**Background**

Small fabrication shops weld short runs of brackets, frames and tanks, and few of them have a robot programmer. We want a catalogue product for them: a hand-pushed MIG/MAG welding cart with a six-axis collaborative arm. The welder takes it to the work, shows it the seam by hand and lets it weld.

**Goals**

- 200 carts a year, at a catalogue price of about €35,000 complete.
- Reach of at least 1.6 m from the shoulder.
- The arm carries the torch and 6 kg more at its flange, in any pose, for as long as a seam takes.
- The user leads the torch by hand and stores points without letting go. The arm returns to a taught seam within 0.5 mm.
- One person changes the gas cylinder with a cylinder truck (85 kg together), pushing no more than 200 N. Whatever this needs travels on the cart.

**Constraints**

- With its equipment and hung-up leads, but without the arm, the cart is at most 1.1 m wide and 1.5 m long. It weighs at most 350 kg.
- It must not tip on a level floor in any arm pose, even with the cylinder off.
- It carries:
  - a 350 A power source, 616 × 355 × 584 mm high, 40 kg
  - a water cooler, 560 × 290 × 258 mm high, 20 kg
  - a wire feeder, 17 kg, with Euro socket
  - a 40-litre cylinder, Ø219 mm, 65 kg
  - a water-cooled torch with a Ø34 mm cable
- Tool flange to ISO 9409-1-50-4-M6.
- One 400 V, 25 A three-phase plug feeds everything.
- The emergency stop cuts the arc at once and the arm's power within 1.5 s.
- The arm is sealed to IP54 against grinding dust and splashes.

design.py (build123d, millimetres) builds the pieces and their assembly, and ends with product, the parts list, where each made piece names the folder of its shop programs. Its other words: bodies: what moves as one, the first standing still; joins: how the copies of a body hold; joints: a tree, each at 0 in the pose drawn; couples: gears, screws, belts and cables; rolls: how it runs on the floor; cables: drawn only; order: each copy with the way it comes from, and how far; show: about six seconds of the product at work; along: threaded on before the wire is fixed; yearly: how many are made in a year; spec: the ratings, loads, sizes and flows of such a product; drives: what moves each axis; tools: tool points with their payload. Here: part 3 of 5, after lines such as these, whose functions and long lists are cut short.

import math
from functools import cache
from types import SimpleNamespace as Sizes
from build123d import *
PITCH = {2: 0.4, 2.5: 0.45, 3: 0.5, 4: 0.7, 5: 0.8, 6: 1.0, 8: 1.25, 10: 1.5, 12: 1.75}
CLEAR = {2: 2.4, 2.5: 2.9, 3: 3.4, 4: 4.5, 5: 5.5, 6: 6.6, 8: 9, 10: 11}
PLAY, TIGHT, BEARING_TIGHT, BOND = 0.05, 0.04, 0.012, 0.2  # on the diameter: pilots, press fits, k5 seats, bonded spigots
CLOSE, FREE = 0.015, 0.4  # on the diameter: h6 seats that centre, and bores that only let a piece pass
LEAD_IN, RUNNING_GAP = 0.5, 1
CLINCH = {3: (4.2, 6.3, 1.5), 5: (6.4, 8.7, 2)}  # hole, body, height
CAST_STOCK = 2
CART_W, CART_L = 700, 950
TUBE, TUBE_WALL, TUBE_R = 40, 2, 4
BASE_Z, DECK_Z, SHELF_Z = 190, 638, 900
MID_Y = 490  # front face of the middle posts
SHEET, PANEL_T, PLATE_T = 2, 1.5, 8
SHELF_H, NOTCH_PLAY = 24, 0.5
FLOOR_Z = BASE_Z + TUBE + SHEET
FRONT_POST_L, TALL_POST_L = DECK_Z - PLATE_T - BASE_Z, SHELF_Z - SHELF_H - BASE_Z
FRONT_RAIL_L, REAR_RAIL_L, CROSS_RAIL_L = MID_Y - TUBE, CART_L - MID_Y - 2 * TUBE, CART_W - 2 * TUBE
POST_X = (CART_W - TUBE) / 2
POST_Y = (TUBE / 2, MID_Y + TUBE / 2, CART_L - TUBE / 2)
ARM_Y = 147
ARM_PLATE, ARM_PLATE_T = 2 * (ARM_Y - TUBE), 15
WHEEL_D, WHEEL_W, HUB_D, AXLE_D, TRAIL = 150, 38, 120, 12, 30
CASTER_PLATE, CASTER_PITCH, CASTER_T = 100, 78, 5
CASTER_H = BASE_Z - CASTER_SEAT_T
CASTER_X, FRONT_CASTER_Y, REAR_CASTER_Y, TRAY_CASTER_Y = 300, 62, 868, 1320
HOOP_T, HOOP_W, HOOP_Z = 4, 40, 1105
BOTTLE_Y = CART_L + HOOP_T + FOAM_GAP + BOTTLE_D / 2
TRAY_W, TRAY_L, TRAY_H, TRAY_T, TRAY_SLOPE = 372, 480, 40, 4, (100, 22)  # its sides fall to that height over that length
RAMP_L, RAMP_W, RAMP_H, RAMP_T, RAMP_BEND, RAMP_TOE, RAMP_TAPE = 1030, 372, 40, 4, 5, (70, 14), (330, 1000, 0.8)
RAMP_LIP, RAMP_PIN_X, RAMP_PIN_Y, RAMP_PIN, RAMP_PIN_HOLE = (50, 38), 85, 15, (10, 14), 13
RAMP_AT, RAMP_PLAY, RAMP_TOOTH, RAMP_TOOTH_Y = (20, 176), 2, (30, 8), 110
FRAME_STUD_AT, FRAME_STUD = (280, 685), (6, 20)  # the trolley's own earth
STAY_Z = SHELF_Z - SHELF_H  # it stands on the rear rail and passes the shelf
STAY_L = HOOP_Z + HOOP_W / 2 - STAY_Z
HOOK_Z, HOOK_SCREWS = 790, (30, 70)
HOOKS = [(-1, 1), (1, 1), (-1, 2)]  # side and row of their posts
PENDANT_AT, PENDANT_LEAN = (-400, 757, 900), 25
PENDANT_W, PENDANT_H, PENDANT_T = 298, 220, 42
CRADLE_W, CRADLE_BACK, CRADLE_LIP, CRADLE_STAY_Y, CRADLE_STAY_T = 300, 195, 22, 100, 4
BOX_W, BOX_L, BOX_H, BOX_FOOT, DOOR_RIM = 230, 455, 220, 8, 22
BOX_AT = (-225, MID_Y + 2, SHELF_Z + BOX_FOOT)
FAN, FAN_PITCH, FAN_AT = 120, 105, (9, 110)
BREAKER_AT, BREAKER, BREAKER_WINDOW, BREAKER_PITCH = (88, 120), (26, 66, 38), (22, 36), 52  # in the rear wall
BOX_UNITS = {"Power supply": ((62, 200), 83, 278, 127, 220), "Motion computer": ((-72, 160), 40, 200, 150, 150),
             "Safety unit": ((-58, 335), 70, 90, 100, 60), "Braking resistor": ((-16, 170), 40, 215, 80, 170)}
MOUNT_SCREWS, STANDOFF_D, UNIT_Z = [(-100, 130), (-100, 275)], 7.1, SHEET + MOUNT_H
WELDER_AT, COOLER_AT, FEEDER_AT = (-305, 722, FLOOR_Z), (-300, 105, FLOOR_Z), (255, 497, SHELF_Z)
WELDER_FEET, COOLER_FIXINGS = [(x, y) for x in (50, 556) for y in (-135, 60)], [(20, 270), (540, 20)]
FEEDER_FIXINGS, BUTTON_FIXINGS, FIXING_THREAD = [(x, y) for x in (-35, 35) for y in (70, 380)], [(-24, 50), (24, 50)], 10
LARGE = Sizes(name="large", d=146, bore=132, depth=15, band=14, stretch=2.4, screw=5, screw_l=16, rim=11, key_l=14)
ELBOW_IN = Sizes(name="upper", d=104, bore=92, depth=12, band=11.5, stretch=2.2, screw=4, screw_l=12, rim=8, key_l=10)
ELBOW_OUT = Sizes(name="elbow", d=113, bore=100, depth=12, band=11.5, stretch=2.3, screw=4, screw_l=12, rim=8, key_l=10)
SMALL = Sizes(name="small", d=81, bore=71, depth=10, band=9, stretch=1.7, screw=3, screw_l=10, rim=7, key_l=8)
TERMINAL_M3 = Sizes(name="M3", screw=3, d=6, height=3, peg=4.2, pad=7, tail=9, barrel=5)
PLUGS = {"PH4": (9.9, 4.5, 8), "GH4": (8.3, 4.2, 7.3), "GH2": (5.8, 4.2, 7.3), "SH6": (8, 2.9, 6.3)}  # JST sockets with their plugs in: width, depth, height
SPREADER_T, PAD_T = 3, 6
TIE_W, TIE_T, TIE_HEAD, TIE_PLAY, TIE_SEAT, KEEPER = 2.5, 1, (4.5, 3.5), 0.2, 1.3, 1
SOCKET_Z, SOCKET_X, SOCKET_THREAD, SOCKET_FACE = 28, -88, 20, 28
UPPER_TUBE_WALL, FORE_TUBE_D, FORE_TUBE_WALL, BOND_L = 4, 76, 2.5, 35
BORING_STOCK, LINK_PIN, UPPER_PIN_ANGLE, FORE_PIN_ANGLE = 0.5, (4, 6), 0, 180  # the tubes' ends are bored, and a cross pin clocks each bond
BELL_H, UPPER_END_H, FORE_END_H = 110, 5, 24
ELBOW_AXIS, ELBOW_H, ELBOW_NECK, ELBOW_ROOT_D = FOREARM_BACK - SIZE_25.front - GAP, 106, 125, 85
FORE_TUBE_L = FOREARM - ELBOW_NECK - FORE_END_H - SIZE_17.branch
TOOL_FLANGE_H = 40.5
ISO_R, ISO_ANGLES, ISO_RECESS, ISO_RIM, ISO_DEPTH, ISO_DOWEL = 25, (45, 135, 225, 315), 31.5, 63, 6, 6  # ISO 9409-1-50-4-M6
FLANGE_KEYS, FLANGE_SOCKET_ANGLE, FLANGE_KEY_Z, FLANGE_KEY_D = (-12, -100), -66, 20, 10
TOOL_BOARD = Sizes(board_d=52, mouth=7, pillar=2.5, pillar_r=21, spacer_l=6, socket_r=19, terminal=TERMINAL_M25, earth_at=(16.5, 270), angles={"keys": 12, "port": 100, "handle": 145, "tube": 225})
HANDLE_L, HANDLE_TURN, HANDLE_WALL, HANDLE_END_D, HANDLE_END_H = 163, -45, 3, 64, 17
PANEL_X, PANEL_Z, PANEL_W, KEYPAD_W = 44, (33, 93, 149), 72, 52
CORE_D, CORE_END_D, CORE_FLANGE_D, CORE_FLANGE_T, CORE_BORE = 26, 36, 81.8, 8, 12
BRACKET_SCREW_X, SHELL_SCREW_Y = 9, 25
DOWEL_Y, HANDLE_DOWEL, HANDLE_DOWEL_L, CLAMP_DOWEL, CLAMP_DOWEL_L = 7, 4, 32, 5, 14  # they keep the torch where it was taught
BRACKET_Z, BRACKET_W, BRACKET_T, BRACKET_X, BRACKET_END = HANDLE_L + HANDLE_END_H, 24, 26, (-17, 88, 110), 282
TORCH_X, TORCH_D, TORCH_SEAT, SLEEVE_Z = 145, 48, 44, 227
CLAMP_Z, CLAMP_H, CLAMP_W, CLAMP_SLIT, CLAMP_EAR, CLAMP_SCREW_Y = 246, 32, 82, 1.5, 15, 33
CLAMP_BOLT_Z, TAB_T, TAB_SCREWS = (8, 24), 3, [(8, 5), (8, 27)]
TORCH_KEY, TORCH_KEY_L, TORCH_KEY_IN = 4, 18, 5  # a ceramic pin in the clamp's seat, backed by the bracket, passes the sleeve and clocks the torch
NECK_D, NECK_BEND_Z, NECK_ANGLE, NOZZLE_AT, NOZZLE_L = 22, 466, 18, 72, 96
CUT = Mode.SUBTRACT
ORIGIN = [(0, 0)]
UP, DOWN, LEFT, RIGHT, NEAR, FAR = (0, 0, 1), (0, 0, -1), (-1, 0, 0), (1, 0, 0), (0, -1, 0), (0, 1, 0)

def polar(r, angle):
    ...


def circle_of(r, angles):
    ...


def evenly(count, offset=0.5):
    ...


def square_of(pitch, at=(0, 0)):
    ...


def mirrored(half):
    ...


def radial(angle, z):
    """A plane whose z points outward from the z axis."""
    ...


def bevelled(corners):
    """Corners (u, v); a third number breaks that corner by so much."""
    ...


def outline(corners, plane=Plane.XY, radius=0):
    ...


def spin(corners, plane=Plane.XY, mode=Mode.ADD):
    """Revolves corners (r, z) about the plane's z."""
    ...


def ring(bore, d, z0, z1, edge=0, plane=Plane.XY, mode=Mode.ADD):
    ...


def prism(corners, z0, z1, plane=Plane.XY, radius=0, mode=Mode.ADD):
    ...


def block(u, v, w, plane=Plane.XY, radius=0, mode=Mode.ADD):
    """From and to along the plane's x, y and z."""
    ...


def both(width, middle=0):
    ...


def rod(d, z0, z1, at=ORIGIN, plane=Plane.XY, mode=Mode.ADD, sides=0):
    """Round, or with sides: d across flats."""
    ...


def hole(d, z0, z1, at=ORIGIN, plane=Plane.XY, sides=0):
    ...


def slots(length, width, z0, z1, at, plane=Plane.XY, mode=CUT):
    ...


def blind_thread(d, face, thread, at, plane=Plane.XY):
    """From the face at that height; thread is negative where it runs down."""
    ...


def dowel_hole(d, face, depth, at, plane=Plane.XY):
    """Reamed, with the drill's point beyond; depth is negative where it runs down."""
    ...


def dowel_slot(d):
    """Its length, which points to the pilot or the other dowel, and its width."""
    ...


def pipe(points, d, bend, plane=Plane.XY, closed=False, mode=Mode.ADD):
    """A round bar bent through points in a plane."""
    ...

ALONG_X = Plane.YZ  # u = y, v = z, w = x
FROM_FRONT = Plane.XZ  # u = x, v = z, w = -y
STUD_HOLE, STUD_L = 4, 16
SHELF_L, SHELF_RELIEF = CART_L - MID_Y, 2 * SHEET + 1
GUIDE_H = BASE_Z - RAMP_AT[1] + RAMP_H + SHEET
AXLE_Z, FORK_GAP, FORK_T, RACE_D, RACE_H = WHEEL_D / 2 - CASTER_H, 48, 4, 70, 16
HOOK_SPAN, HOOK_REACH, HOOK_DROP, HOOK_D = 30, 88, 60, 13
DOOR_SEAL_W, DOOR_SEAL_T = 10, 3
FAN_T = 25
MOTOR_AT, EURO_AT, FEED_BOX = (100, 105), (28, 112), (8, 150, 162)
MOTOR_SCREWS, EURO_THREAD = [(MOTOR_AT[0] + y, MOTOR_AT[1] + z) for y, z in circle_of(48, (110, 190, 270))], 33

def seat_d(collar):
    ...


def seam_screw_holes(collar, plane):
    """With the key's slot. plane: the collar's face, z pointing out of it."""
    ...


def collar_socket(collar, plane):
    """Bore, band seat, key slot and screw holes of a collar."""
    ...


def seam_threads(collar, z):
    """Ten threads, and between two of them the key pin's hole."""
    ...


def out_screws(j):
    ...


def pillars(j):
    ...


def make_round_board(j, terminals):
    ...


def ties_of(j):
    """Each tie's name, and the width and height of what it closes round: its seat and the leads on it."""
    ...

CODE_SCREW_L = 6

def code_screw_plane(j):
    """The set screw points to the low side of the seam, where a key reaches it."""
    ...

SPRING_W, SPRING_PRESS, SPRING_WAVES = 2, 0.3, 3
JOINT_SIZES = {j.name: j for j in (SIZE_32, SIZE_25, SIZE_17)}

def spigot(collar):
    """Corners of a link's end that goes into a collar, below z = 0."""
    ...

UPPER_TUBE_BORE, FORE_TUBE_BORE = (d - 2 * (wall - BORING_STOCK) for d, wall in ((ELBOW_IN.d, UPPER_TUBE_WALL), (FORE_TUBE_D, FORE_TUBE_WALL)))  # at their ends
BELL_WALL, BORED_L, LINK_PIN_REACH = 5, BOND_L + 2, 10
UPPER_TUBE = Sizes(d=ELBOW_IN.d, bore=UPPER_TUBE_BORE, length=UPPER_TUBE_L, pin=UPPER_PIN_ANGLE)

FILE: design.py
FORE_TUBE = Sizes(d=FORE_TUBE_D, bore=FORE_TUBE_BORE, length=FORE_TUBE_L, pin=FORE_PIN_ANGLE)


def link_pin_hole(tube, z, plane=Plane.XY):
    hole(LINK_PIN[0], tube.bore / 2 - LINK_PIN_REACH, tube.d / 2, plane=Plane(plane.location * radial(tube.pin, z).location))


def link_pins_z(tube):
    return BOND_L / 2, tube.length - BOND_L / 2


def make_link_tube(tube):
    r, seat = tube.d / 2, tube.bore / 2
    end = [(seat - BORING_STOCK, BORED_L + 1), (seat, BORED_L), (seat, 0, LEAD_IN), (r, 0)]
    with BuildPart() as link:
        spin(end + [(corner[0], tube.length - corner[1], *corner[2:]) for corner in reversed(end)])
        for z in link_pins_z(tube):
            link_pin_hole(tube, z)
    return link.part


def bell_body(stock=0, ends=0):
    """The flared root of the upper arm; stock lies round its two spigots and on their ends."""
    big, small, bond = LARGE.d / 2 - 0.5, ELBOW_IN.d / 2, (UPPER_TUBE_BORE - BOND) / 2
    mouth, throat, low, top = LARGE.bore / 2 - LARGE.rim, bond - BELL_WALL, -LARGE.depth + 0.5 - ends, BELL_H + BOND_L + ends
    lower = [(mouth, low), (LARGE.bore / 2 + stock, low), (LARGE.bore / 2 + stock, -stock), (big, -stock)] if stock else spigot(LARGE)
    upper = [(small, BELL_H + stock), (bond + stock, BELL_H + stock), (bond + stock, top)] if stock else [(bond, BELL_H), (bond, top - 1), (bond - 1, top)]
    with BuildPart() as bell:
        with BuildSketch(Plane.XZ):
            with BuildLine():
                Polyline((big - BELL_WALL - 6, 16), (mouth, 8), *(lower if stock else bevelled(lower)), (big, 0))
                TangentArc((small, BELL_H), (big, 0), tangent=(0, -1))
                Polyline((small, BELL_H), *upper, (throat, top), (throat, BELL_H - 6), (small - BELL_WALL, BELL_H - 16))
                TangentArc((small - BELL_WALL, BELL_H - 16), (big - BELL_WALL - 6, 16), tangent=(0.05, -1))
            make_face()
        revolve(axis=Axis.Z)
    return bell.part


def make_bell():
    with BuildPart() as bell:
        add(bell_body())
        seam_threads(LARGE, -LARGE.band / 2)
        link_pin_hole(UPPER_TUBE, BELL_H + BOND_L / 2)
    return bell.part


def tube_end_section(collar, height, tube_d, tube_bore):
    bond, bore = (tube_bore - BOND) / 2, collar.bore / 2 - collar.rim
    flare = [(min(collar.d, tube_d + 4) / 2, 0), (tube_d / 2, height)]
    return [*spigot(collar), *flare, (bond, height), (bond, height + BOND_L, 1), (bond - 3, height + BOND_L), (bond - 3, 6), (bore, 2)]


UPPER_END = tube_end_section(ELBOW_IN, UPPER_END_H, ELBOW_IN.d, UPPER_TUBE_BORE)
FORE_END = tube_end_section(SMALL, FORE_END_H, FORE_TUBE_D, FORE_TUBE_BORE)


def make_tube_end(section, collar, tube, height):
    with BuildPart() as end:
        spin(section)
        seam_threads(collar, -collar.band / 2)
        link_pin_hole(tube, height + BOND_L / 2)
    return end.part


ELBOW_WALL, ELBOW_BLEND, ELBOW_THROAT = 4.5, 8, FORE_TUBE_BORE / 2 - 4
ELBOW_BRANCH = Plane((0, 0, ELBOW_AXIS), x_dir=(0, 0, -1), z_dir=(1, 0, 0))
ELBOW_COLLAR = Plane((0, 0, 0), x_dir=(1, 0, 0), z_dir=(0, 0, -1))


def elbow_dome(r, z0, height):
    with BuildSketch(Plane.XZ) as section:
        with BuildLine():
            Polyline((0, height), (0, z0), (r, z0), (r, ELBOW_OUT.depth + 2))
            EllipticalCenterArc((0, ELBOW_OUT.depth + 2), r, height - ELBOW_OUT.depth - 2, start_angle=0, arc_size=90)
        make_face()
    revolve(section.sketch.rotate(Axis.Z, 180), Axis.Z)


def elbow_skin(past=0):
    with BuildPart() as skin:
        elbow_dome(ELBOW_OUT.d / 2, -past, ELBOW_H)
        spin([(0, 0), (ELBOW_ROOT_D / 2, 0), (FORE_TUBE_D / 2, ELBOW_NECK), (FORE_TUBE_D / 2, ELBOW_NECK + BOND_L + past), (0, ELBOW_NECK + BOND_L + past)], ELBOW_BRANCH)
        fillet([e for e in skin.edges() if e.geom_type not in (GeomType.LINE, GeomType.CIRCLE)], ELBOW_BLEND)
    return skin.part


def elbow_room(past=0):
    with BuildPart() as room:
        elbow_dome(ELBOW_OUT.d / 2 - ELBOW_WALL, ELBOW_OUT.depth + 1, ELBOW_H - ELBOW_WALL)
        ring(ELBOW_OUT.bore - 2 * CAST_STOCK, ELBOW_OUT.d, 0, ELBOW_OUT.depth + 5, mode=CUT)
        rod(ELBOW_OUT.bore - 2 * CAST_STOCK, -past, ELBOW_OUT.depth + 2)
        throat, end = ELBOW_THROAT, ELBOW_NECK + BOND_L + past
        spin([(0, 0), (ELBOW_ROOT_D / 2 - ELBOW_WALL - 1, 0), (FORE_TUBE_D / 2 - ELBOW_WALL, ELBOW_NECK - 20), (throat, ELBOW_NECK - 4), (throat, end), (0, end)], ELBOW_BRANCH)
    return room.part


def make_elbow():
    bond, end = (FORE_TUBE_BORE - BOND) / 2, ELBOW_NECK + BOND_L
    with BuildPart() as elbow:
        add(elbow_skin())
        add(elbow_room(), mode=CUT)
        spin([(bond, ELBOW_NECK), (FORE_TUBE_D, ELBOW_NECK), (FORE_TUBE_D, end), (bond - LEAD_IN, end), (bond, end - LEAD_IN)], ELBOW_BRANCH, CUT)
        collar_socket(ELBOW_OUT, ELBOW_COLLAR)
        link_pin_hole(FORE_TUBE, ELBOW_NECK + BOND_L / 2, ELBOW_BRANCH)
    return elbow.part


# ================================================================ tool: z runs down from the flange's face, the torch stands at +x
ISO_SCREWS, ISO_DOWEL_AT, FLANGE_FLOOR, FLANGE_WALL = circle_of(ISO_R, ISO_ANGLES), [(ISO_R, 0)], 12, 7


def tool_flange_section():
    r, top, bore = SMALL.d / 2, -TOOL_FLANGE_H, SMALL.bore / 2
    return [(CORE_BORE / 2, -ISO_DEPTH), (ISO_RECESS / 2, -ISO_DEPTH), (ISO_RECESS / 2, 0, LEAD_IN), (ISO_RIM / 2, 0, LEAD_IN), (ISO_RIM / 2, -ISO_DEPTH), (r, -ISO_DEPTH, LEAD_IN), (r, top + SMALL.band), (seat_d(SMALL) / 2, top + SMALL.band),
            (seat_d(SMALL) / 2, top), (bore, top, LEAD_IN), (bore, top + SMALL.depth), (r - FLANGE_WALL, top + SMALL.depth), (r - FLANGE_WALL, -FLANGE_FLOOR), (CORE_BORE / 2, -FLANGE_FLOOR, LEAD_IN)]


TOOL_COLLAR = Plane((0, 0, -TOOL_FLANGE_H), x_dir=(1, 0, 0), z_dir=(0, 0, -1))
FLANGE_PORTS, TOOL_PILLAR_THREAD = (*FLANGE_KEYS, FLANGE_SOCKET_ANGLE), 5.5
TOOL_PILLARS = [(x, -y) for x, y in pillars(TOOL_BOARD)]


def make_tool_flange():
    with BuildPart() as flange:
        spin(tool_flange_section())
        seam_screw_holes(SMALL, TOOL_COLLAR)
        hole(6, -FLANGE_FLOOR, 0, ISO_SCREWS)
        hole(ISO_DOWEL, -FLANGE_FLOOR, 0, ISO_DOWEL_AT)
        blind_thread(TOOL_BOARD.pillar, -FLANGE_FLOOR, TOOL_PILLAR_THREAD, TOOL_PILLARS)
        for angle in FLANGE_PORTS:
            hole(FLANGE_KEY_D, SMALL.d / 2 - FLANGE_WALL - 1, SMALL.d, plane=radial(angle, -FLANGE_KEY_Z))
    return flange.part


M8_THREAD = 5.5  # IEC 61076-2-104: an M8 x 1 thread in the socket's mouth takes the plug's coupling screw


def make_flange_insert(socket=False):
    """A push button, or the tool's M8 socket; the adhesive seals it."""
    with BuildPart() as insert:
        ring(0, FLANGE_KEY_D - PLAY, -9, 0.5, 0.4)
        ring(5.2 if socket else 7, 8, 0.5 - M8_THREAD if socket else 0, 0.5, mode=CUT)
    return insert.part


FLANGE_PLUG_Z = 24


def make_flange_socket():
    """The handle's M8 socket in the middle of the flange, with its plug, which stands in the core's bore"""
    with BuildPart() as socket:
        spin([(0, -FLANGE_FLOOR - 2), (7.5, -FLANGE_FLOOR - 2), (7.5, -FLANGE_FLOOR), ((CORE_BORE - PLAY) / 2, -FLANGE_FLOOR), ((CORE_BORE - PLAY) / 2, -ISO_DEPTH, 0.4), (4, -ISO_DEPTH), (4, -4), (5, -4), (5, 5), (4.5, 5),
              (4.5, 16), (3, FLANGE_PLUG_Z), (0, FLANGE_PLUG_Z)])
    return socket.part


def make_tool_board():
    return make_round_board(TOOL_BOARD, [polar(*TOOL_BOARD.earth_at)])


BRACKET_SCREWS, SHELL_SCREWS = [(-BRACKET_SCREW_X, 0), (BRACKET_SCREW_X, 0)], [(0, -SHELL_SCREW_Y), (0, SHELL_SCREW_Y)]
HANDLE_DOWELS, HANDLE_DOWEL_IN = [(0, y) for y in both(2 * DOWEL_Y)], (HANDLE_DOWEL_L - HANDLE_END_H) / 2
CLAMP_DOWELS, DOWEL_ROOM = [(y, CLAMP_H / 2) for y in both(2 * DOWEL_Y)], 1
CLAMP_DOWEL_DEPTH = CLAMP_DOWEL_L / 2 + DOWEL_ROOM
CORE_BORE_L, CORE_PORT_Z, CORE_PORT_D, CORE_THREAD = 60, 48, 10, 14
HANDLE_CORE = [(CORE_BORE / 2, -ISO_DEPTH + 1, LEAD_IN), ((ISO_RECESS - PLAY) / 2, -ISO_DEPTH + 1, LEAD_IN), ((ISO_RECESS - PLAY) / 2, 0), (CORE_FLANGE_D / 2, 0, LEAD_IN), (CORE_FLANGE_D / 2, CORE_FLANGE_T, LEAD_IN),
               (CORE_END_D / 2, CORE_FLANGE_T, 1), (CORE_END_D / 2, 20), (CORE_D / 2 + 2, 30), (CORE_D / 2 + 2, HANDLE_L, LEAD_IN), (0, HANDLE_L), (0, CORE_BORE_L), (CORE_BORE / 2, CORE_BORE_L)]


def make_handle_core():
    """Carries the torch through the handle; its flange centres the shell's mouth"""
    with BuildPart() as core:
        spin(HANDLE_CORE)
        spin([(0, HANDLE_L), (2, HANDLE_L), (0, HANDLE_L - 3.5)], mode=CUT)  # centre hole
        hole(CLEAR[6], 0, CORE_FLANGE_T, ISO_SCREWS)
        hole(ISO_DOWEL, 0, CORE_FLANGE_T, ISO_DOWEL_AT)
        hole(CORE_PORT_D, 0, CORE_D, plane=radial(HANDLE_TURN, CORE_PORT_Z))
        blind_thread(6, HANDLE_L, -CORE_THREAD, BRACKET_SCREWS)
        dowel_hole(HANDLE_DOWEL, HANDLE_L, -HANDLE_DOWEL_IN, HANDLE_DOWELS)
    return core.part


HANDLE_ROWS = [(44, 0.5), (44, 32), (42, 36), (42, 92), (36, 124), (36, HANDLE_L)]
HANDLE_FACE = ALONG_X  # the shell and its panel are built facing +x
DISPLAY_T, KEYPAD_T, MOULD_DRAFT, SHELL_BOSS_H = 7, 1.2, 1, 7
HANDLE_NOTCH = [(PANEL_X + 2, 10), (PANEL_X - 5, 14), (PANEL_X - 8.5, PANEL_Z[0] - 2.4), (PANEL_X + 2, PANEL_Z[0] - 2)]
SHELL_BOSSES = circle_of(SHELL_SCREW_Y, (-90 - HANDLE_TURN, 90 - HANDLE_TURN))


def panel_outline(inset, v0, v1):
    wide, narrow = PANEL_W / 2 - inset, KEYPAD_W / 2 - inset + 2
    right = [(wide, v0), (wide, PANEL_Z[1] + 6), (narrow, PANEL_Z[1] + 26), (narrow, v1)]
    return right + [(-u, v) for u, v in reversed(right)]


def handle_skin():
    with BuildPart() as skin:
        spin([(0, HANDLE_ROWS[0][1]), *HANDLE_ROWS, (0, HANDLE_L)])
        extrude(outline(panel_outline(0, PANEL_Z[0], PANEL_Z[2] + 2), HANDLE_FACE.offset(PANEL_X), 3), PANEL_X - 10, dir=LEFT, taper=-MOULD_DRAFT)
        prism(HANDLE_NOTCH, *both(PANEL_W), FROM_FRONT, mode=CUT)
    return skin.part


def handle_room():
    """What the long core leaves: it narrows all the way from the flange's end."""
    floor, flat = HANDLE_L - HANDLE_WALL, HANDLE_NOTCH[2][0] - HANDLE_WALL
    with BuildPart() as room:
        rows = [(r - HANDLE_WALL + lean, min(z, floor)) for (r, z), lean in zip(HANDLE_ROWS, (0.2, -0.2, 0.35, -0.35, 0.25, -0.25))]
        spin([(0, rows[0][1]), *rows, (0, floor)])
        prism([(PANEL_X, 6), *((x - HANDLE_WALL, z - 2) for x, z in HANDLE_NOTCH[1:3]), (flat - 1.5, HANDLE_L), (PANEL_X, HANDLE_L)], *both(2 * PANEL_W), FROM_FRONT, mode=CUT)
        for at in SHELL_BOSSES:
            spin([(0, floor - SHELL_BOSS_H), (3, floor - SHELL_BOSS_H), (3.2, floor), (0, floor)], Plane((*at, 0)), CUT)
        fillet(room.edges().group_by(Axis.Z)[-1], HANDLE_WALL / 2)
    return room.part


def make_handle_shell():
    top, split_z, end = PANEL_Z
    window = lambda inset: [(u, v) for u, v in zip((PANEL_W / 2 - inset,) * 2 + (inset - PANEL_W / 2,) * 2, (top + inset, split_z + 3 - inset, split_z + 3 - inset, top + inset))]
    with BuildPart() as shell:
        add(handle_skin())
        add(handle_room(), mode=CUT)
        hole(CORE_D + 4.5, HANDLE_L - HANDLE_WALL, HANDLE_L)
        hole(2.4, HANDLE_L - HANDLE_WALL - SHELL_BOSS_H, HANDLE_L, SHELL_BOSSES)
        for corners, depth in ((window(2.5), DISPLAY_T), (window(3.5), 28), (panel_outline(2, split_z + 1.5, end), 0.8), (panel_outline(3.2, split_z + 2.7, end - 1.2), 28)):
            extrude(outline(corners, HANDLE_FACE.offset(PANEL_X), 1), depth, dir=LEFT, taper=MOULD_DRAFT / 1.5, mode=CUT)
    return shell.part


SCREEN = (both(46), (PANEL_Z[0] + 11, PANEL_Z[1] - 5))
DISPLAY_PLUG = (PANEL_X - DISPLAY_T - 7.5, 76)


def make_handle_display():
    with BuildPart() as display:
        block(both(PANEL_W - 5.6), (PANEL_Z[0] + 2.8, PANEL_Z[1] + 0.2), (PANEL_X - DISPLAY_T, PANEL_X), HANDLE_FACE, 1)
        block(*SCREEN, (PANEL_X - 1.5, PANEL_X), HANDLE_FACE, mode=CUT)
        hole(3, PANEL_X - 1, PANEL_X, [(u, v) for u in both(PANEL_W - 13) for v in (PANEL_Z[0] + 7, PANEL_Z[1] - 10)], HANDLE_FACE, 6)  # the bezel's screws
        block(both(PANEL_W - 30), (PANEL_Z[0] + 12, PANEL_Z[1] - 10), (PANEL_X - DISPLAY_T - 5, PANEL_X - DISPLAY_T), HANDLE_FACE)  # its board
        block((2, 10), both(9, DISPLAY_PLUG[1]), both(5, DISPLAY_PLUG[0]), HANDLE_FACE)  # its keyed socket and plug
    return display.part


def make_handle_screen():
    with BuildPart() as screen:
        block(*SCREEN, (PANEL_X - 1.5, PANEL_X - 0.3), HANDLE_FACE)
    return screen.part


def make_keypad():
    row, pad = PANEL_Z[1] + 8, PANEL_Z[1] + 34
    with BuildPart() as keypad:
        prism(panel_outline(2.3, PANEL_Z[1] + 1.8, PANEL_Z[2] - 0.3), PANEL_X - 0.8, PANEL_X - 0.8 + KEYPAD_T, HANDLE_FACE, 1)
        keys = [(u, row) for u in (-21, -7, 7, 21)] + [(6 + u, pad + v) for u, v in circle_of(11, evenly(4, 0))]
        rod(9, PANEL_X, PANEL_X + 1, keys, HANDLE_FACE)
        block(both(10, -17), both(18, pad), (PANEL_X, PANEL_X + 1), HANDLE_FACE, 4.5)
    return keypad.part


HANDLE_END = [(0, HANDLE_L), (HANDLE_END_D / 2, HANDLE_L, LEAD_IN), (HANDLE_END_D / 2, BRACKET_Z, 1), (0, BRACKET_Z)]


def make_handle_end():
    with BuildPart() as end:
        spin(HANDLE_END)
        hole(CLEAR[6], HANDLE_L, BRACKET_Z, BRACKET_SCREWS)
        hole(CLEAR[3], HANDLE_L, BRACKET_Z, SHELL_SCREWS)
        hole(HANDLE_DOWEL, HANDLE_L, BRACKET_Z, HANDLE_DOWELS)
    return end.part


BRACKET_CBORE, BRACKET_FILLET, BRACKET_CHAMFER = (11, 8), 8, 13
BRACKET_OUTLINE = [(BRACKET_X[0], BRACKET_Z), (BRACKET_X[2], BRACKET_Z, BRACKET_CHAMFER), (BRACKET_X[2], BRACKET_END), (BRACKET_X[1], BRACKET_END), (BRACKET_X[1], BRACKET_Z + BRACKET_T), (BRACKET_X[0], BRACKET_Z + BRACKET_T)]
CLAMP_BOLTS, CLAMP_THREAD = [(0, CLAMP_Z + z) for z in CLAMP_BOLT_Z], 12


def make_torch_bracket():
    under = BRACKET_Z + BRACKET_T
    with BuildPart() as bracket:
        prism(BRACKET_OUTLINE, *both(BRACKET_W), FROM_FRONT)
        fillet(bracket.edges().filter_by(Axis.Y).sort_by_distance((BRACKET_X[1], 0, under))[0], BRACKET_FILLET)
        hole(CLEAR[6], BRACKET_Z, under, BRACKET_SCREWS)
        hole(BRACKET_CBORE[0], under - BRACKET_CBORE[1], under, BRACKET_SCREWS)
        blind_thread(5, BRACKET_X[2], -CLAMP_THREAD, CLAMP_BOLTS, ALONG_X)
        dowel_hole(HANDLE_DOWEL, BRACKET_Z, HANDLE_DOWEL_IN + DOWEL_ROOM, HANDLE_DOWELS)
        dowel_hole(CLAMP_DOWEL, BRACKET_X[2], -CLAMP_DOWEL_L / 2, [(y, CLAMP_Z + z) for y, z in CLAMP_DOWELS], ALONG_X)
    return bracket.part


# The clamp's pieces lie about the torch's axis.
CLAMP_BACK, CLAMP_SEAT, CLAMP_CBORE = BRACKET_X[2] - TORCH_X, -TORCH_D / 2 - 5.5, 9.5
CLAMP_BASE = mirrored([(CLAMP_BACK, 18), (CLAMP_BACK + 15, CLAMP_W / 2), (-CLAMP_SLIT / 2, CLAMP_W / 2)])
CLAMP_CAP = mirrored([(CLAMP_SLIT / 2, CLAMP_W / 2), (CLAMP_EAR, CLAMP_W / 2), (CLAMP_EAR, 26), (32, 9)])
CLAMP_SCREWS = [(y, CLAMP_H / 2) for y in (-CLAMP_SCREW_Y, CLAMP_SCREW_Y)]
EAR_CBORE, CLAMP_FILLET, TAB_THREAD = (11, 5), 7, 6


def make_clamp_base():
    with BuildPart() as base:
        prism(CLAMP_BASE, 0, CLAMP_H)
        hole(TORCH_D, 0, CLAMP_H)
        hole(CLEAR[5], CLAMP_BACK, 0, [(0, z) for z in CLAMP_BOLT_Z], ALONG_X)
        hole(CLAMP_CBORE, CLAMP_SEAT, 0, [(0, z) for z in CLAMP_BOLT_Z], ALONG_X)
        blind_thread(6, -CLAMP_SLIT / 2, -CLAMP_THREAD, CLAMP_SCREWS, ALONG_X)
        hole(CLAMP_DOWEL, CLAMP_BACK, CLAMP_BACK + CLAMP_DOWEL_DEPTH, CLAMP_DOWELS[:1], ALONG_X)
        slots(*dowel_slot(CLAMP_DOWEL), CLAMP_BACK, CLAMP_BACK + CLAMP_DOWEL_DEPTH, CLAMP_DOWELS[1:], ALONG_X)
        hole(TORCH_KEY, CLAMP_BACK, 0, [(0, CLAMP_H / 2)], ALONG_X)
    return base.part


def make_clamp_cap():
    with BuildPart() as cap:
        prism(CLAMP_CAP, 0, CLAMP_H)
        fillet([e for e in cap.edges().filter_by(Axis.Z) if math.isclose(e.center().X, CLAMP_EAR) and abs(e.center().Y) < CLAMP_SCREW_Y], CLAMP_FILLET)
        hole(TORCH_D, 0, CLAMP_H)
        hole(CLEAR[6], 0, CLAMP_EAR, CLAMP_SCREWS, ALONG_X)
        hole(EAR_CBORE[0], CLAMP_EAR - EAR_CBORE[1], 2 * CLAMP_EAR, CLAMP_SCREWS, ALONG_X)
        blind_thread(3, -CLAMP_W / 2, TAB_THREAD, TAB_SCREWS, FROM_FRONT)
    return cap.part


def make_clamp_tab():
    """A small shield on the clamp's far side."""
    with BuildPart() as tab:
        prism([(2, CLAMP_H), (2, -33), (32, -31), (22, 2), (14, CLAMP_H)], 0, TAB_T, radius=1)
        hole(CLEAR[3], 0, TAB_T, TAB_SCREWS)
    return tab.part


SLEEVE = [(TORCH_SEAT / 2, SLEEVE_Z, 0.3), (TORCH_D / 2 + 1, SLEEVE_Z, LEAD_IN), (TORCH_D / 2 + 1, CLAMP_Z), (TORCH_D / 2, CLAMP_Z), (TORCH_D / 2, CLAMP_Z + CLAMP_H, LEAD_IN), (TORCH_SEAT / 2, CLAMP_Z + CLAMP_H, 0.3)]
SLEEVE_SLIT = 2

def make_insulating_sleeve():
    with BuildPart() as sleeve:
        spin(SLEEVE)
        block(both(SLEEVE_SLIT), (0, TORCH_D), (SLEEVE_Z, CLAMP_Z + CLAMP_H), mode=CUT)
        hole(CLEAR[TORCH_KEY], -TORCH_D, 0, [(0, CLAMP_Z + CLAMP_H / 2)], ALONG_X)
    return sleeve.part


# The torch, about its own axis
BODY_Z, NUT_Z, LINER_D = 133, (284, 327), 6
RELIEF_BEND, RELIEF_RIBS, RIB_PITCH = 2, 12, 7


def make_torch_body():
    r, seat = TORCH_D / 2, TORCH_SEAT / 2
    with BuildPart() as body:
        spin([(LINER_D / 2, BODY_Z), (r, BODY_Z, 1.5), (r, 158), (r - 1, 159), (r, 160), (r, SLEEVE_Z), (seat, SLEEVE_Z), (seat, NUT_Z[0] - 4), (LINER_D / 2, NUT_Z[0] - 4)])
        hole(11, r - 3, r, plane=radial(-12, 213))
        hole(4, r - 6, r, plane=radial(-12, 213), sides=6)
        hole(TORCH_KEY + CLOSE, -seat, TORCH_KEY_IN + 1 - seat, [(0, CLAMP_Z + CLAMP_H / 2)], ALONG_X)
    return body.part


def relief_rib(k):
    """Where the k-th rib of the strain relief lies: it bends outward as it rises."""
    radius = RIB_PITCH / math.radians(RELIEF_BEND)
    x, z = polar(radius, 180 + k * RELIEF_BEND)
    return Plane((x + radius, 0, BODY_Z - 37 + z), x_dir=(math.cos(math.radians(k * RELIEF_BEND)), 0, math.sin(math.radians(k * RELIEF_BEND))), z_dir=(math.sin(math.radians(k * RELIEF_BEND)), 0, -math.cos(math.radians(k * RELIEF_BEND))))


def make_strain_relief():
    with BuildPart() as relief:
        ring(0, 40, BODY_Z - 37, BODY_Z)
        for z in range(BODY_Z - 34, BODY_Z - 2, 4):
            ring(38.4, 42, *both(1.4, z), mode=CUT)
        for k in range(RELIEF_RIBS):
            root = 16.5 - k % 2 * 0.3
            spin([(0, -1), (root, -1), (root, 1), (20.5, 1.5, 1.5), (20.5, RIB_PITCH - 0.5, 1.5), (root, RIB_PITCH), (0, RIB_PITCH)], relief_rib(k))
    return relief.part


def make_neck_nut():
    with BuildPart() as nut:
        spin([(14.5, NUT_Z[0]), (28.5, NUT_Z[0], 1), (29.5, NUT_Z[1], 2), (17.5, NUT_Z[1]), (17, NUT_Z[1] + 11), (14.5, NUT_Z[1] + 11)])
        for angle in evenly(10):
            slots(30, 3, 27.5, 31, [(NUT_Z[1] - 10, 0)], radial(angle, 0))
    return nut.part


def make_neck_seat():
    with BuildPart() as seat:
        ring(LINER_D, 48, NUT_Z[0] - 4, NUT_Z[0])
    return seat.part


NECK_WAY = (-math.sin(math.radians(NECK_ANGLE)), math.cos(math.radians(NECK_ANGLE)))
NOZZLE_PLANE = Plane((NOZZLE_AT * NECK_WAY[0], 0, NECK_BEND_Z + NOZZLE_AT * NECK_WAY[1]), x_dir=(0, 1, 0), z_dir=(NECK_WAY[0], 0, NECK_WAY[1]))


def make_torch_neck():
    path = [(0, NUT_Z[0]), (0, NECK_BEND_Z), ((NOZZLE_AT + 26) * NECK_WAY[0], NECK_BEND_Z + (NOZZLE_AT + 26) * NECK_WAY[1])]
    with BuildPart() as neck:
        pipe(path, NECK_D, 130, FROM_FRONT)
        spin([(0, NUT_Z[0]), (14.5, NUT_Z[0]), (14.5, 346), (13.5, 347), (13.5, 363, 1), (0, 363)])
        pipe(path, LINER_D, 130, FROM_FRONT, mode=CUT)
    return neck.part


NOZZLE = [(NECK_D / 2, 0), (15, 0, 1.5), (15, 18), (14.3, 19), (15, 20), (15, 27), (14.3, 28), (15.4, 29), (15.4, 42), (13.6, 43), (13.6, 45), (14.5, 46), (14.5, 55), (14, 58), (10, NOZZLE_L), (7.75, NOZZLE_L), (NECK_D / 2, 58)]
# Diffuser, tip holder and M8 contact tip
DIFFUSER = [(6, 26), (NECK_D / 2 - 0.5, 26), (NECK_D / 2 - 0.5, 38), (6, 38)]
TIP_HOLDER = [(1.5, 26), (6, 26), (6, 38), (7.5, 38), (7.5, 46), (6, 54), (6, 66), (4, 66), (4, 56), (1.5, 56)]
CONTACT_TIP = [(0.65, 56), (4, 56), (4, 66), (5, 66), (5, 74), (3, NOZZLE_L - 1, 0.5), (0.65, NOZZLE_L - 1)]


def make_diffuser():
    with BuildPart() as diffuser:
        spin(DIFFUSER)
        hole(2, 26, 38, circle_of(8.5, evenly(8)))
    return diffuser.part


# ================================================================ list of pieces
BLACK, WHITE, BLUE, BAND_BLUE, ORANGE = "#33363b paint", "#f1f2f4 paint", "#1668ad plastic", "#1b5f9c rubber", "#ee4f34 paint"
S235, ALLOY, CASTING, STAINLESS = "mild steel S235", "aluminium 6061-T6", "aluminium A356", "stainless steel 304"
PIECES = {}


def made(name, material, finish):
    PIECES[name] = {"folder": name.lower().replace(" ", "_"), "material": material, "finish": finish}


def bought(name, sold_as, finish=None, material=None, grams=None, **more):
    PIECES[name] = {key: value for key, value in dict(bought=sold_as, finish=finish, material=material, grams=grams, **more).items() if value}


def threads(d, at, z0, z1, male=False, pitch=None, plane=Plane.XY):
    return [{"male": male, "d": d, "pitch": pitch or PITCH[d], "from": list(plane.from_local_coords((x, y, z0))), "to": list(plane.from_local_coords((x, y, z1)))} for x, y in at]


def bought_pillar(d, length, stud=None):
    own = threads(d, ORIGIN, 0, -(stud or 2 * d - 0.5), male=True) + threads(d, ORIGIN, length, length - min(length - 1, 2.4 * d))
    bought(f"Pillar M{d}x{length}", f"hexagon spacer M{d} x {length}, male and female", "aluminium", "aluminium", threads=own)


for name in ("Front post", "Tall post", "Hook post", "Front rail", "Rear rail", "Cross rail", "Floor", "Deck", "Arm plate", "Front panel", "Shelf", "Caster plate",
             "Cylinder tray", "Cylinder stay", "Cylinder hoop", "Pendant cradle", "Cradle stay", "Tray kerb", "Ramp pin", "Ramp guide"):
    made(name, S235, BLACK)
made("Ramp", "aluminium 5052-H32", "aluminium")
made("Mounting plate", "galvanised steel DX51D", "zinc steel")
made("Tool board", "FR4", "#14468c plastic")
made("Controller chassis", "steel DC01", "#3a3b3e paint")
made("Controller hood", "steel DC01", "#3a3b3e paint")
made("Controller door", "steel DC01", "#0a8fd6 paint")
for name in ("Foot", "Bell", "Elbow"):
    made(name, CASTING, WHITE)
for name in ("Upper arm tube", "Upper arm end", "Forearm tube", "Forearm end"):
    made(name, ALLOY, WHITE)
for name in ("Tool flange", "Handle core", "Handle end", "Torch bracket", "Clamp base", "Clamp cap"):
    made(name, ALLOY, "aluminium")
for name in ("Forearm strap", "Upper arm strap", "Cable strap", "Long post", "Short post"):
    made(name, STAINLESS, "stainless steel")
for collar in (LARGE, ELBOW_IN, ELBOW_OUT, SMALL):
    made(f"Band {collar.name}", "silicone", BAND_BLUE)
made("Clamp tab", "aluminium 5052-H32", "aluminium")
made("Handle shell", "PC-ABS V0", "#1d1e22 plastic")
made("Insulating sleeve", "phenolic laminate", "#d9dad6 plastic")

for j in JOINT_SIZES.values():
    n, g = j.name, j.grams
    made(f"Housing {n}", CASTING, WHITE)
    made(f"Cap {n}", "ABS", BLUE)
    made(f"Cap gasket {n}", "silicone", "white rubber")
    for name in ("Output flange", "Motor housing", "End shield"):
        made(f"{name} {n}", ALLOY, "aluminium")
    made(f"Rotor shaft {n}", "alloy steel 42CrMo4", "steel")
    made(f"Output tube {n}", STAINLESS, "stainless steel")
    made(f"Drive board {n}", "FR4", "#14468c plastic")
    for name in ("Lead guard", "Mouth bush"):
        made(f"{name} {n}", "PA12", "white plastic")
    for name, *_ in vars(ties_of(j)).values():
        bought(name, f"cable tie 100 x {TIE_W}", "black plastic", "PA6", flexible=True)
    gear = f"strain wave reducer size {j.gear_size}, {j.ratio}:1, hollow, with crossed roller bearing and motor pilot {j.recess_d} H7"
    bought(f"Gear ring {n}", gear, "steel", "steel", g["ring"])
    bought(f"Flexspline {n}", gear, "steel", "steel", g["output"], threads=threads(j.out_screw, out_screws(j), j.z_out, j.z_out + j.race_l - 1))
    bought(f"Wave generator {n}", gear, "steel", "steel", g["wave"])
    motor = f"frameless servo motor {j.stator_d} mm, 48 V {j.watts} W"
    bought(f"Stator {n}", motor, "copper", "steel", g["stator"])
    bought(f"Rotor magnets {n}", motor, "blackened steel", "steel", g["magnets"])
    brake = f"power-off friction brake {j.brake_d} mm, 48 V, {j.brake_nm} Nm"
    bought(f"Brake {n}", brake, "blackened steel", "steel", g["brake"])
    bought(f"Brake disc {n}", brake, "steel", "steel", g["disc"])
    bought(f"Motor encoder ring {n}", f"magnetic code ring {j.ring_d} x {j.ring_bore}", "dark grey plastic", "steel")
    bought(f"Output encoder ring {n}", f"absolute magnetic code ring {j.ring_d} on a hub, bore {j.steady.bore}", "dark grey plastic", "steel",
           threads=threads(j.pillar, ORIGIN, j.steady.bore / 2, j.ring_d / 2, plane=code_screw_plane(j)))
    bought(f"Encoder reader {n}", f"dual encoder read head for {j.ring_d} mm rings, 3.3 V", "green plastic", "FR4", j.ring_d / 4)
    bought(f"Lip seal {n}", f"rotary lip seal {j.out.bore} x {j.seal_d} x {j.seal_w}", "black rubber", "rubber NBR")
    bought(f"Lead sleeve {n}", f"silicone sleeving {j.lead_hole - 1:g} x 0.5, as a grommet", "white rubber", "silicone")
    bought(f"Gear O-ring {n}", f"ORING {j.o_ring}x1.5")
    bought_pillar(j.pillar, j.pillar_l)
    bought_pillar(j.pillar, j.spacer_l, j.stud)
    bought(f"Set screw M{j.pillar}x{CODE_SCREW_L}", f"ISO4026 M{j.pillar}x{CODE_SCREW_L}")
    for name, lugs in (("Terminal", "a ring lug"), ("Through terminal", "two ring lugs")):
        bought(f"{name} {j.terminal.name}", f"solder-in screw terminal {j.terminal.name}, {'50' if j.terminal is TERMINAL_M3 else '30'} A, with {lugs}", "zinc steel", "brass")
    if j.pad:
        made(f"Heat spreader {n}", "aluminium 5052-H32", "aluminium")
        bought(f"Gap pad {n}", f"insulating thermal gap pad {j.pad[0]} x {j.pad[2] - j.pad[1]} x {PAD_T}, 5 W/mK", "grey rubber", "silicone")
    b = j.bearing.name
    made(f"Retainer {b}", STAINLESS, "stainless steel")
    bought(f"Inner ring {b}", f"BEARING {b}")
    bought(f"Outer ring {b}", f"BEARING {b}")
    bought(f"Wave spring {b}", f"wave spring washer for a {j.bearing.d} mm bore, {SPRING_W} x {j.bearing.spring_t}, {j.bearing.spring_free} high when free", "blackened steel", "spring steel", flexible=True)
    made(f"Brake hub {b}", "alloy steel 42CrMo4", "steel")
    for name in ("Inner ring", "Outer ring"):
        bought(f"{name} {j.steady.name}", f"sealed ball bearing {j.steady.name}-2RS, {j.steady.bore} x {j.steady.d} x {j.steady.width}", "steel", "steel")
for name in PLUGS:
    bought(f"Plug {name}", f"upright JST {name[:2]} socket with its keyed plug, {name[2]} poles, {2 if name == 'PH4' else 1} A", "white plastic", "PA6")
bought_pillar(TOOL_BOARD.pillar, TOOL_BOARD.spacer_l)

FIXED, SWIVEL = "fixed caster 150 mm, 300 kg", "swivel caster 150 mm with brake, 300 kg"
bought("Fixed fork", FIXED, "zinc steel", "steel", 900)
bought("Fixed hub", FIXED, "#eeeeea plastic", "PA6", 380)
bought("Fixed tyre", FIXED, "#b2303f plastic", "polyurethane", 280)
bought("Swivel plate", SWIVEL, "zinc steel", "steel", 650)
bought("Swivel fork", SWIVEL, "zinc steel", "steel", 800)
bought("Swivel hub", SWIVEL, "#eeeeea plastic", "PA6", 380)
bought("Swivel tyre", SWIVEL, "#b2303f plastic", "polyurethane", 280)
bought("Hook plate", "double cable hook", "black paint", "steel", 90)
bought("Hook prong", "double cable hook", "#f2622d plastic", "steel", 70)
bought("Carry handle", "bridge handle, 100 mm pitch", "black plastic", "PA6-GF30", 60)
bought("Fan", "fan 120 x 25, 24 V 4 W", "black plastic", "PBT-GF30", 150, threads=threads(4, square_of(FAN_PITCH), 0, -FAN_T))
bought("Fan guard", "wire fan guard 120", "chrome", "steel", 45)
bought("Rivet nut M5", "blind rivet nut M5, countersunk", "zinc steel", "steel", threads=threads(5, ORIGIN, -4, -11), set=True)
for size in CLINCH:
    bought(f"Clinch nut M{size}", f"CLINCH M{size}")
bought("Tube plug", "ribbed plug for 40 x 40 x 2 tube", "black plastic", "LDPE")
bought("Earth stud", f"STUD M4x{STUD_L}")
bought("Earth lug", "ring terminal M4 for 2.5 mm2", "brass", "brass")
bought("Earth lock washer", "serrated lock washer DIN 6798 M4", "zinc steel", "steel")
bought("Frame stud", "STUD M{}x{}".format(*FRAME_STUD))
bought("Frame lug", "ring terminal M6 for 6 mm2", "brass", "brass")
bought("Frame lock washer", "serrated lock washer DIN 6798 M6", "zinc steel", "steel")
bought("Standoff", f"STANDOFF M4x{UNIT_Z - SHEET}")
bought("Door lock washer", "serrated lock washer DIN 6798 M3", "stainless steel", "stainless steel")
bought("Door seal", f"self-adhesive foam strip {DOOR_SEAL_W} x {DOOR_SEAL_T}", "black rubber", "EPDM foam")
bought("Mains breaker", "two-pole rocker switch with thermal circuit breaker, 250 V 10 A", "black plastic", "PA6", 60, threads=threads(3, circle_of(BREAKER_PITCH / 2, (0, 180)), 0, -6))
bought("Gland", "GLAND M16")
bought("Gland nut", "ISO4035 M16x1.5")
bought("Rubber foot", f"self-adhesive rubber foot 24 x {BOX_FOOT} with a steel sleeve for M5", "black rubber", "rubber")
for name, sold_as, finish, grams in (("Power supply", "power supply 1500 W, 230 V to 48 V with a 24 V outlet", "aluminium", 3000), ("Motion computer", "robot motion computer 24 V 25 W with EtherCAT and a terminated CAN port", "dark grey paint", 1100),
                                     ("Safety unit", "two-channel safety controller with delayed 48 V contactors, 22 ohm precharge, enable and arc-stop contacts, and fuses of 25, 2 and 1 A", "yellow plastic", 700),
                                     ("Braking resistor", "braking chopper, on at 52 V, 60 A, with 4700 uF and a resistor of 1 ohm 300 W that bears tenfold for 5 s", "aluminium", 1100)):
    bought(name, sold_as, finish, "aluminium", grams, threads=threads(4, [(0, y) for y in both(BOX_UNITS[name][-1])], 0, 8))
WELDER, COOLER, FEEDER = "MIG/MAG power source 400 V, 350 A, with a two-channel stop input and a water-flow input", "torch water cooler 230 V 260 W, 9 l, with flow switch", "wire feeder 24 V with gas valve and Euro socket"
bought("Welder case", WELDER, "#3b3d42 paint", "steel", 38000, threads=threads(6, WELDER_FEET, 0, FIXING_THREAD))
bought("Welder top", WELDER, "#c8271d paint", "steel", 2000)
bought("Welder screw", WELDER, "chrome", "steel")
bought("Cooler case", COOLER, "#1c1d1f paint", "steel", 6500, threads=threads(6, COOLER_FIXINGS, 0, FIXING_THREAD))
bought("Cooler screw", COOLER, "chrome", "steel")
bought("Cooler radiator", COOLER, "#1f6fa8 paint", "aluminium", 2500)
bought("Cooler pump", COOLER, "white plastic", "HDPE", 11000)
bought("Drain hose", COOLER, "#dfe4f5 plastic", "PVC", 40)
bought("Drain cap", COOLER, "yellow plastic", "PP", 5)
bought("Feeder frame", FEEDER, ORANGE, "steel", 7000, threads=threads(5, MOTOR_SCREWS, -38, -24, plane=ALONG_X) + threads(6, FEEDER_FIXINGS, 0, FIXING_THREAD))
bought("Feeder drive", FEEDER, "#1b1c20 paint", "aluminium", 4000)
bought("Feeder panel", FEEDER, "aluminium", "aluminium", 150)
bought("Euro socket", FEEDER, "brass", "brass", 250, threads=threads(EURO_THREAD, [EURO_AT], 14, 28, male=True, pitch=2, plane=FROM_FRONT))
bought("Wire spool", FEEDER, "black plastic", "steel", 5300)  # a D200 spool with 5 kg of wire
GAS = "gas cylinder 40 l, argon and CO2, with valve and regulator"
bought("Gas cylinder", GAS, "#8d8b84 paint", "steel", 62000)
bought("Neck ring", GAS, "#80504e paint", "steel", 1200)
bought("Cylinder valve", GAS, "steel", "brass", 700)
bought("Regulator", GAS, "brass", "brass", 700)
bought("Bump ring", GAS, "black rubber", "rubber", 60)
PENDANT = "teach pendant 24 V, 12 inch touch screen, emergency stop"
bought("Pendant case", PENDANT, "#f0f1f3 plastic", "ABS", 1100)
bought("Pendant grip", PENDANT, "#7ccf8a plastic", "ABS", 80)
bought("Pendant screen", PENDANT, "#8399ab plastic", "glass", 300)
bought("Pendant seal", PENDANT, "dark grey rubber", "rubber EPDM", 50)
bought("Stop collar", PENDANT, "#f6a623 plastic", "ABS", 5)
bought("Stop button", PENDANT, "#e8392f plastic", "ABS", 20)
STATION = "start and stop button station 24 V"
bought("Button box base", STATION, "#8797a8 plastic", "ABS", 130, threads=threads(4, BUTTON_FIXINGS, 0, FIXING_THREAD))
bought("Button box lid", STATION, "#e3e5e2 plastic", "ABS", 150)
bought("Start button", STATION, "#1d6b4c plastic", "ABS", 5)
bought("Halt button", STATION, "#a3182a plastic", "ABS", 5)
bought("Arm socket", "M23 hybrid socket with plug, 48 V 30 A, four signal poles, earth on its shell", "chrome", "brass", 90, threads=threads(SOCKET_THREAD, ORIGIN, 0, -10, male=True, pitch=1.5))
bought("Flange button", "sealed push button 10 mm, for signals", "steel", "stainless steel", 4)
bought("Tool socket", "sealed flush M8 socket, four poles: 12 V and two inputs", "steel", "brass", 4, threads=threads(8, ORIGIN, 0.5, 0.5 - M8_THREAD, pitch=1))
bought("Flange socket", "M8 panel socket with its plug, four poles: 12 V and CAN", "steel", "brass", 12)
bought("Torch key", f"zirconia dowel pin {TORCH_KEY} x {TORCH_KEY_L}", "white plastic", "ceramic")
DISPLAY = "2.4 inch display module with key inputs, 12 V, CAN"
bought("Handle display", DISPLAY, "black plastic", "ABS", 45)
bought("Handle screen", DISPLAY, "#6f9a98 plastic", "glass", 8)
bought("Keypad", "membrane keypad on a backing plate, nine keys", "#c9cde0 plastic", "PET", 5)
bought("Shell screw", "TAPPING 2.9x25")
TORCH = "water-cooled robot MIG torch 350 A with cable"
for name, finish, material, grams in (("Torch body", "#22242a plastic", "brass", 620), ("Strain relief", "#141416 plastic", "PA6", 110), ("Neck seat", "brass", "brass", 50), ("Neck nut", "#2a2c31 plastic", "PA6-GF30", 110),
                                      ("Torch neck", "stainless steel", "stainless steel", 480), ("Gas nozzle", "chrome", "copper", 150), ("Gas diffuser", "#b9b3a4 plastic", "ceramic", 6), ("Tip holder", "copper", "copper", 30),
                                      ("Contact tip", "copper", "copper", 16)):
    bought(name, TORCH, finish, material, grams)
bought("Torch plug", "Euro torch plug with bend guard", "#2b3140 plastic", "PA6", 450, threads=threads(EURO_THREAD, ORIGIN, 0, 16, pitch=2))
bought("Hoop lining", "self-adhesive foam strip 30 x 4", "black rubber", "EPDM foam")
LASH = "two-part lashing strap 25 mm with cam buckle and screw-on ends, 2.5 kN"
bought("Lashing", LASH, "black fabric", "polyester webbing", 40)
bought("Lashing buckle", LASH, "zinc steel", "zinc", 60)
bought("Ramp tape", f"self-adhesive anti-slip tape, {RAMP_TAPE[0]} wide", "black rubber", "PVC", flexible=True)
bought("Work clamp", "work return clamp 400 A", "zinc steel", "steel", 450)
for name in ("Forearm liner", "Upper arm liner", "Cable liner"):
    bought(name, "self-adhesive rubber strip 20 x 1.5", "black rubber", "rubber EPDM")


# ================================================================ places, joins and order of assembly
PLACES, BODIES, JOINS, ORDER, JOINTS, COUPLES, DRIVES, ROLLING = {}, {"frame": []}, [], [], [], [], [], []
WORLD, FLIP = Location(), Rot(180, 0, 0)
SCREW_NAMES = {"ISO4762": "Cap screw", "ISO7380": "Button screw", "ISO10642": "Countersunk screw", "ISO7045": "Pan screw"}


def point(place, at=(0, 0, 0)):
    return [round(v, 3) for v in (place * Pos(*at)).position]


def way(place, direction=UP):
    return [round(v, 6) for v in (place * Pos(*direction)).position - place.position]


def copy_of(piece, place, body="frame"):
    PLACES.setdefault(piece, []).append(place)
    name = f"{piece}-{len(PLACES[piece])}"
    BODIES.setdefault(body, []).append(name)
    return name


def step(steps, names, come_from, travel):
    steps.append({"put": names, "from": list(come_from), "travel": travel} if steps else {"put": names})


def put(steps, piece, place, come_from=UP, travel=150, body="frame", **joins):
    """Places one copy as the next step. press="Shaft-1" and the like join it to copies that are there."""
    name = copy_of(piece, place, body)
    step(steps, [name], come_from, travel)
    for kind, others in joins.items():
        JOINS.extend([name, other, kind] for other in ([others] if isinstance(others, str) else others))
    return name


def put_unit(steps, parts, come_from, travel, body="frame"):
    """The parts of one bought unit: (piece, place) or (piece, place, body)."""
    names = [copy_of(part[0], part[1], part[2] if len(part) > 2 else body) for part in parts]
    step(steps, names, come_from, travel)
    return names


def put_group(steps, name, own_steps, come_from, travel):
    steps.append({"group": name, "steps": own_steps})
    steps.append({"put": [f"@{name}"], "from": list(come_from), "travel": travel})


def reroute(*moves):
    """The last step comes in round a corner: its moves, from its place outward."""
    ORDER[-1] = {"put": ORDER[-1]["put"], "path": [list(move) for move in moves]}


def put_pattern(steps, piece, place, at, travel, body="frame"):
    """Copies at points of a place's xy plane; they come in from its +z."""
    return put_unit(steps, [(piece, place * Pos(x, y)) for x, y in at], way(place), travel, body)


def screws(steps, standard, d, length, place, at=ORIGIN, body="frame", travel=None):
    piece = f"{SCREW_NAMES[standard]} M{d}x{length}"
    bought(piece, f"{standard} M{d}x{length}", "stainless steel" if standard == "ISO7380" else None)
    return put_pattern(steps, piece, place, at, travel or length + 5, body)


def nuts(steps, d, place, at, body="frame", locking=False, travel=None):
    piece, standard = (f"Lock nut M{d}", "ISO7040") if locking else (f"Nut M{d}", "ISO4032")
    bought(piece, f"{standard} M{d}")
    return put_pattern(steps, piece, place, at, travel or 2 * d + 4, body)


def dowels(steps, d, length, place, at, seat, body="frame"):
    bought(f"Dowel {d}x{length}", f"ISO2338 {d}x{length}")
    JOINS.extend([name, seat, "press"] for name in put_pattern(steps, f"Dowel {d}x{length}", place, at, length + 30, body))


def hinge(name, on, moves, place, direction=UP, **more):
    JOINTS.append({"name": name, "type": "hinge", "on": on, "moves": moves, "at": point(place), "axis": way(place, direction), **more})


# ---------------------------------------------------------------- trolley: MAG fillet welds, coated after welding
def build_frame():
    levels = (BASE_Z + TUBE / 2, DECK_Z - PLATE_T - TUBE / 2, SHELF_Z - SHELF_H - TUBE / 2)
    post = {}

    def add_post(side, row, come_from, *welds):
        piece = "Front post" if row == 0 else "Hook post" if (side, row) in HOOKS else "Tall post"
        post[side, row] = put(ORDER, piece, Pos(side * POST_X, POST_Y[row], BASE_Z) * Rot(0, 0, 90 + 90 * side), come_from, 100, weld=welds)

    def side_rail(side, row, level, *welds):
        place = Pos(side * POST_X, POST_Y[row] + TUBE / 2, levels[level]) * Rot(-90, 0, 0)
        return put(ORDER, ("Front rail", "Rear rail")[row], place, (side, 0, 0), 100, weld=welds)

    def cross_rail(y, level, *welds):
        return put(ORDER, "Cross rail", Pos(-CROSS_RAIL_L / 2, y, levels[level]) * Rot(0, 90, 0), UP if level else DOWN, 100, weld=welds)

    add_post(-1, 0, UP)
    base = {"front": cross_rail(POST_Y[0], 0, post[-1, 0])}
    add_post(1, 0, RIGHT, base["front"])
    for row in (0, 1):
        for side in (-1, 1):
            base[side, row] = side_rail(side, row, 0, post[side, row])
            add_post(side, row + 1, FAR, base[side, row])
        base["cross", row + 1] = cross_rail(POST_Y[row + 1], 0, post[-1, row + 1], post[1, row + 1])
    studded = []
    floor = put(studded, "Floor", Pos(0, 0, BASE_Z + TUBE), weld=list(base.values()))
    put(studded, "Frame stud", Pos(*FRAME_STUD_AT, BASE_Z + TUBE), DOWN, 30, press=floor)
    put_group(ORDER, "floor", studded, UP, TALL_POST_L)
    deck_rails = [side_rail(side, 0, 1, post[side, 0], post[side, 1]) for side in (-1, 1)]
    deck_cross = [cross_rail(POST_Y[row], 1, post[-1, row], post[1, row]) for row in (0, 1)]
    bearer = cross_rail(2 * ARM_Y - TUBE / 2, 1, *deck_rails)
    backing = put(ORDER, "Arm plate", Pos(0, ARM_Y, DECK_Z - PLATE_T - ARM_PLATE_T), UP, 60, weld=[deck_cross[0], bearer])
    put(ORDER, "Front panel", Pos(0, TUBE_R + PANEL_T, FLOOR_Z) * Rot(90, 0, 0), NEAR, 40, weld=[floor, post[-1, 0], post[1, 0], deck_cross[0]])
    put(ORDER, "Deck", Pos(0, 0, DECK_Z - PLATE_T), UP, 300, weld=[*deck_rails, *deck_cross, backing])
    top = [side_rail(side, 1, 2, post[side, 1], post[side, 2]) for side in (-1, 1)]
    top += [cross_rail(POST_Y[row], 2, post[-1, row], post[1, row]) for row in (1, 2)]
    stay = put(ORDER, "Cylinder stay", Pos(0, POST_Y[2], STAY_Z), UP, 60, weld=top[-1])
    put(ORDER, "Shelf", Pos(0, MID_Y + SHELF_L / 2, SHELF_Z) * FLIP, UP, STAY_L + 10, weld=[post[side, row] for side in (-1, 1) for row in (1, 2)])
    tray = put(ORDER, "Cylinder tray", Pos(0, CART_L + TRAY_L / 2, BASE_Z) * Rot(90, 0, 0), FAR, 60, weld=base["cross", 2])
    for x in both(2 * RAMP_PIN_X):  # welded from below
        put(ORDER, "Ramp pin", Pos(x, CART_L + TRAY_L - RAMP_PIN_Y, BASE_Z), UP, 60, weld=tray)
    for turn in (0, 180):
        place = Pos(0, CART_L / 2, BASE_Z - GUIDE_H) * Rot(0, 0, turn) * Pos(RAMP_W / 2 + RAMP_PLAY + SHEET, 0, 0) * Rot(90, 0, 0)
        put(ORDER, "Ramp guide", place, DOWN, 60, weld=[base["front"], base["cross", 1], base["cross", 2]])
    put(ORDER, "Cylinder hoop", Pos(0, BOTTLE_Y, HOOP_Z) * Rot(0, 0, 180), FAR, 60, weld=stay)
    stays = [put(ORDER, "Cradle stay", Pos(-CART_W / 2, y + CRADLE_STAY_T / 2, SHELF_Z - SHELF_H) * Rot(90, 0, 0), LEFT, 60, weld=top[0]) for y in both(2 * CRADLE_STAY_Y, PENDANT_AT[1])]
    put(ORDER, "Pendant cradle", PENDANT_PLACE * Plane((0, -PENDANT_H - SHEET, (1 - PENDANT_T) / 2), x_dir=UP, z_dir=LEFT).location, way(PENDANT_PLACE), 60, weld=stays)
    for (x, y), welds in zip(CASTERS, [[base[side, row], base["front" if row == 0 else ("cross", 2)]] for row in (0, 1) for side in (-1, 1)] + [[tray]]):
        put(ORDER, "Caster plate", Pos(x, y, CASTER_H), DOWN, 60, weld=welds[:1] if y == REAR_CASTER_Y else welds)


def build_casters():
    for k, (x, y) in enumerate(CASTERS, 1):
        top, wheel = Pos(x, y, CASTER_H), f"wheel {k}"
        if y == FRONT_CASTER_Y:
            axle, carrier = top * Pos(0, 0, AXLE_Z), "frame"
            parts = [("Fixed fork", top), ("Fixed hub", axle, wheel), ("Fixed tyre", axle, wheel)]
        else:
            fork = top * Rot(0, 0, 180 if y == TRAY_CASTER_Y else 0)
            axle, carrier = fork * Pos(0, TRAIL, AXLE_Z), f"fork {k}"
            parts = [("Swivel plate", top), ("Swivel fork", fork, carrier), ("Swivel hub", axle, wheel), ("Swivel tyre", axle, wheel)]
            hinge(f"swivel {k}", "frame", carrier, top)
        ROLLING.append([wheel, put_unit(ORDER, parts, DOWN, 40)[-1]])
        hinge(wheel, carrier, wheel, Pos(axle.position), RIGHT)
        screws(ORDER, "ISO4762", 8, 16, top * Pos(0, 0, -CASTER_T) * FLIP, square_of(CASTER_PITCH), travel=CASTER_H)
    put(ORDER, "Tube plug", Pos(0, POST_Y[2], STAY_Z + STAY_L), UP, 30, press="Cylinder stay-1")
    for k, (side, row) in enumerate(HOOKS, 1):
        place = Pos(side * CART_W / 2, POST_Y[row], HOOK_Z) * Rot(0, 0, 90 + 90 * side)
        JOINS.extend([name, f"Hook post-{k}", "stake"] for name in put_pattern(ORDER, "Rivet nut M5", place * Rot(0, -90, 0), [(z, 0) for z in HOOK_SCREWS], 20))
        put_unit(ORDER, [("Hook plate", place), *(("Hook prong", place * Pos(0, y, 0)) for y in both(HOOK_SPAN))], (side, 0, 0), 200)
        screws(ORDER, "ISO7380", 5, 16, place * Pos(-4, 0, 0) * Rot(0, -90, 0), [(z, 0) for z in HOOK_SCREWS])


CASTERS = [(x, y) for y in (FRONT_CASTER_Y, REAR_CASTER_Y) for x in (-CASTER_X, CASTER_X)] + [(0, TRAY_CASTER_Y)]
PENDANT_PLACE = Plane(PENDANT_AT, x_dir=NEAR, z_dir=(-math.cos(math.radians(PENDANT_LEAN)), 0, math.sin(math.radians(PENDANT_LEAN)))).location

BOX, FEEDER_PLACE, COOLER_PLACE, WELDER_PLACE = Pos(*BOX_AT), Pos(*FEEDER_AT), Pos(*COOLER_AT), Pos(*WELDER_AT)
PLUG_PLACE = FEEDER_PLACE * Pos(EURO_AT[0], -14, EURO_AT[1]) * Rot(90, 0, 0)
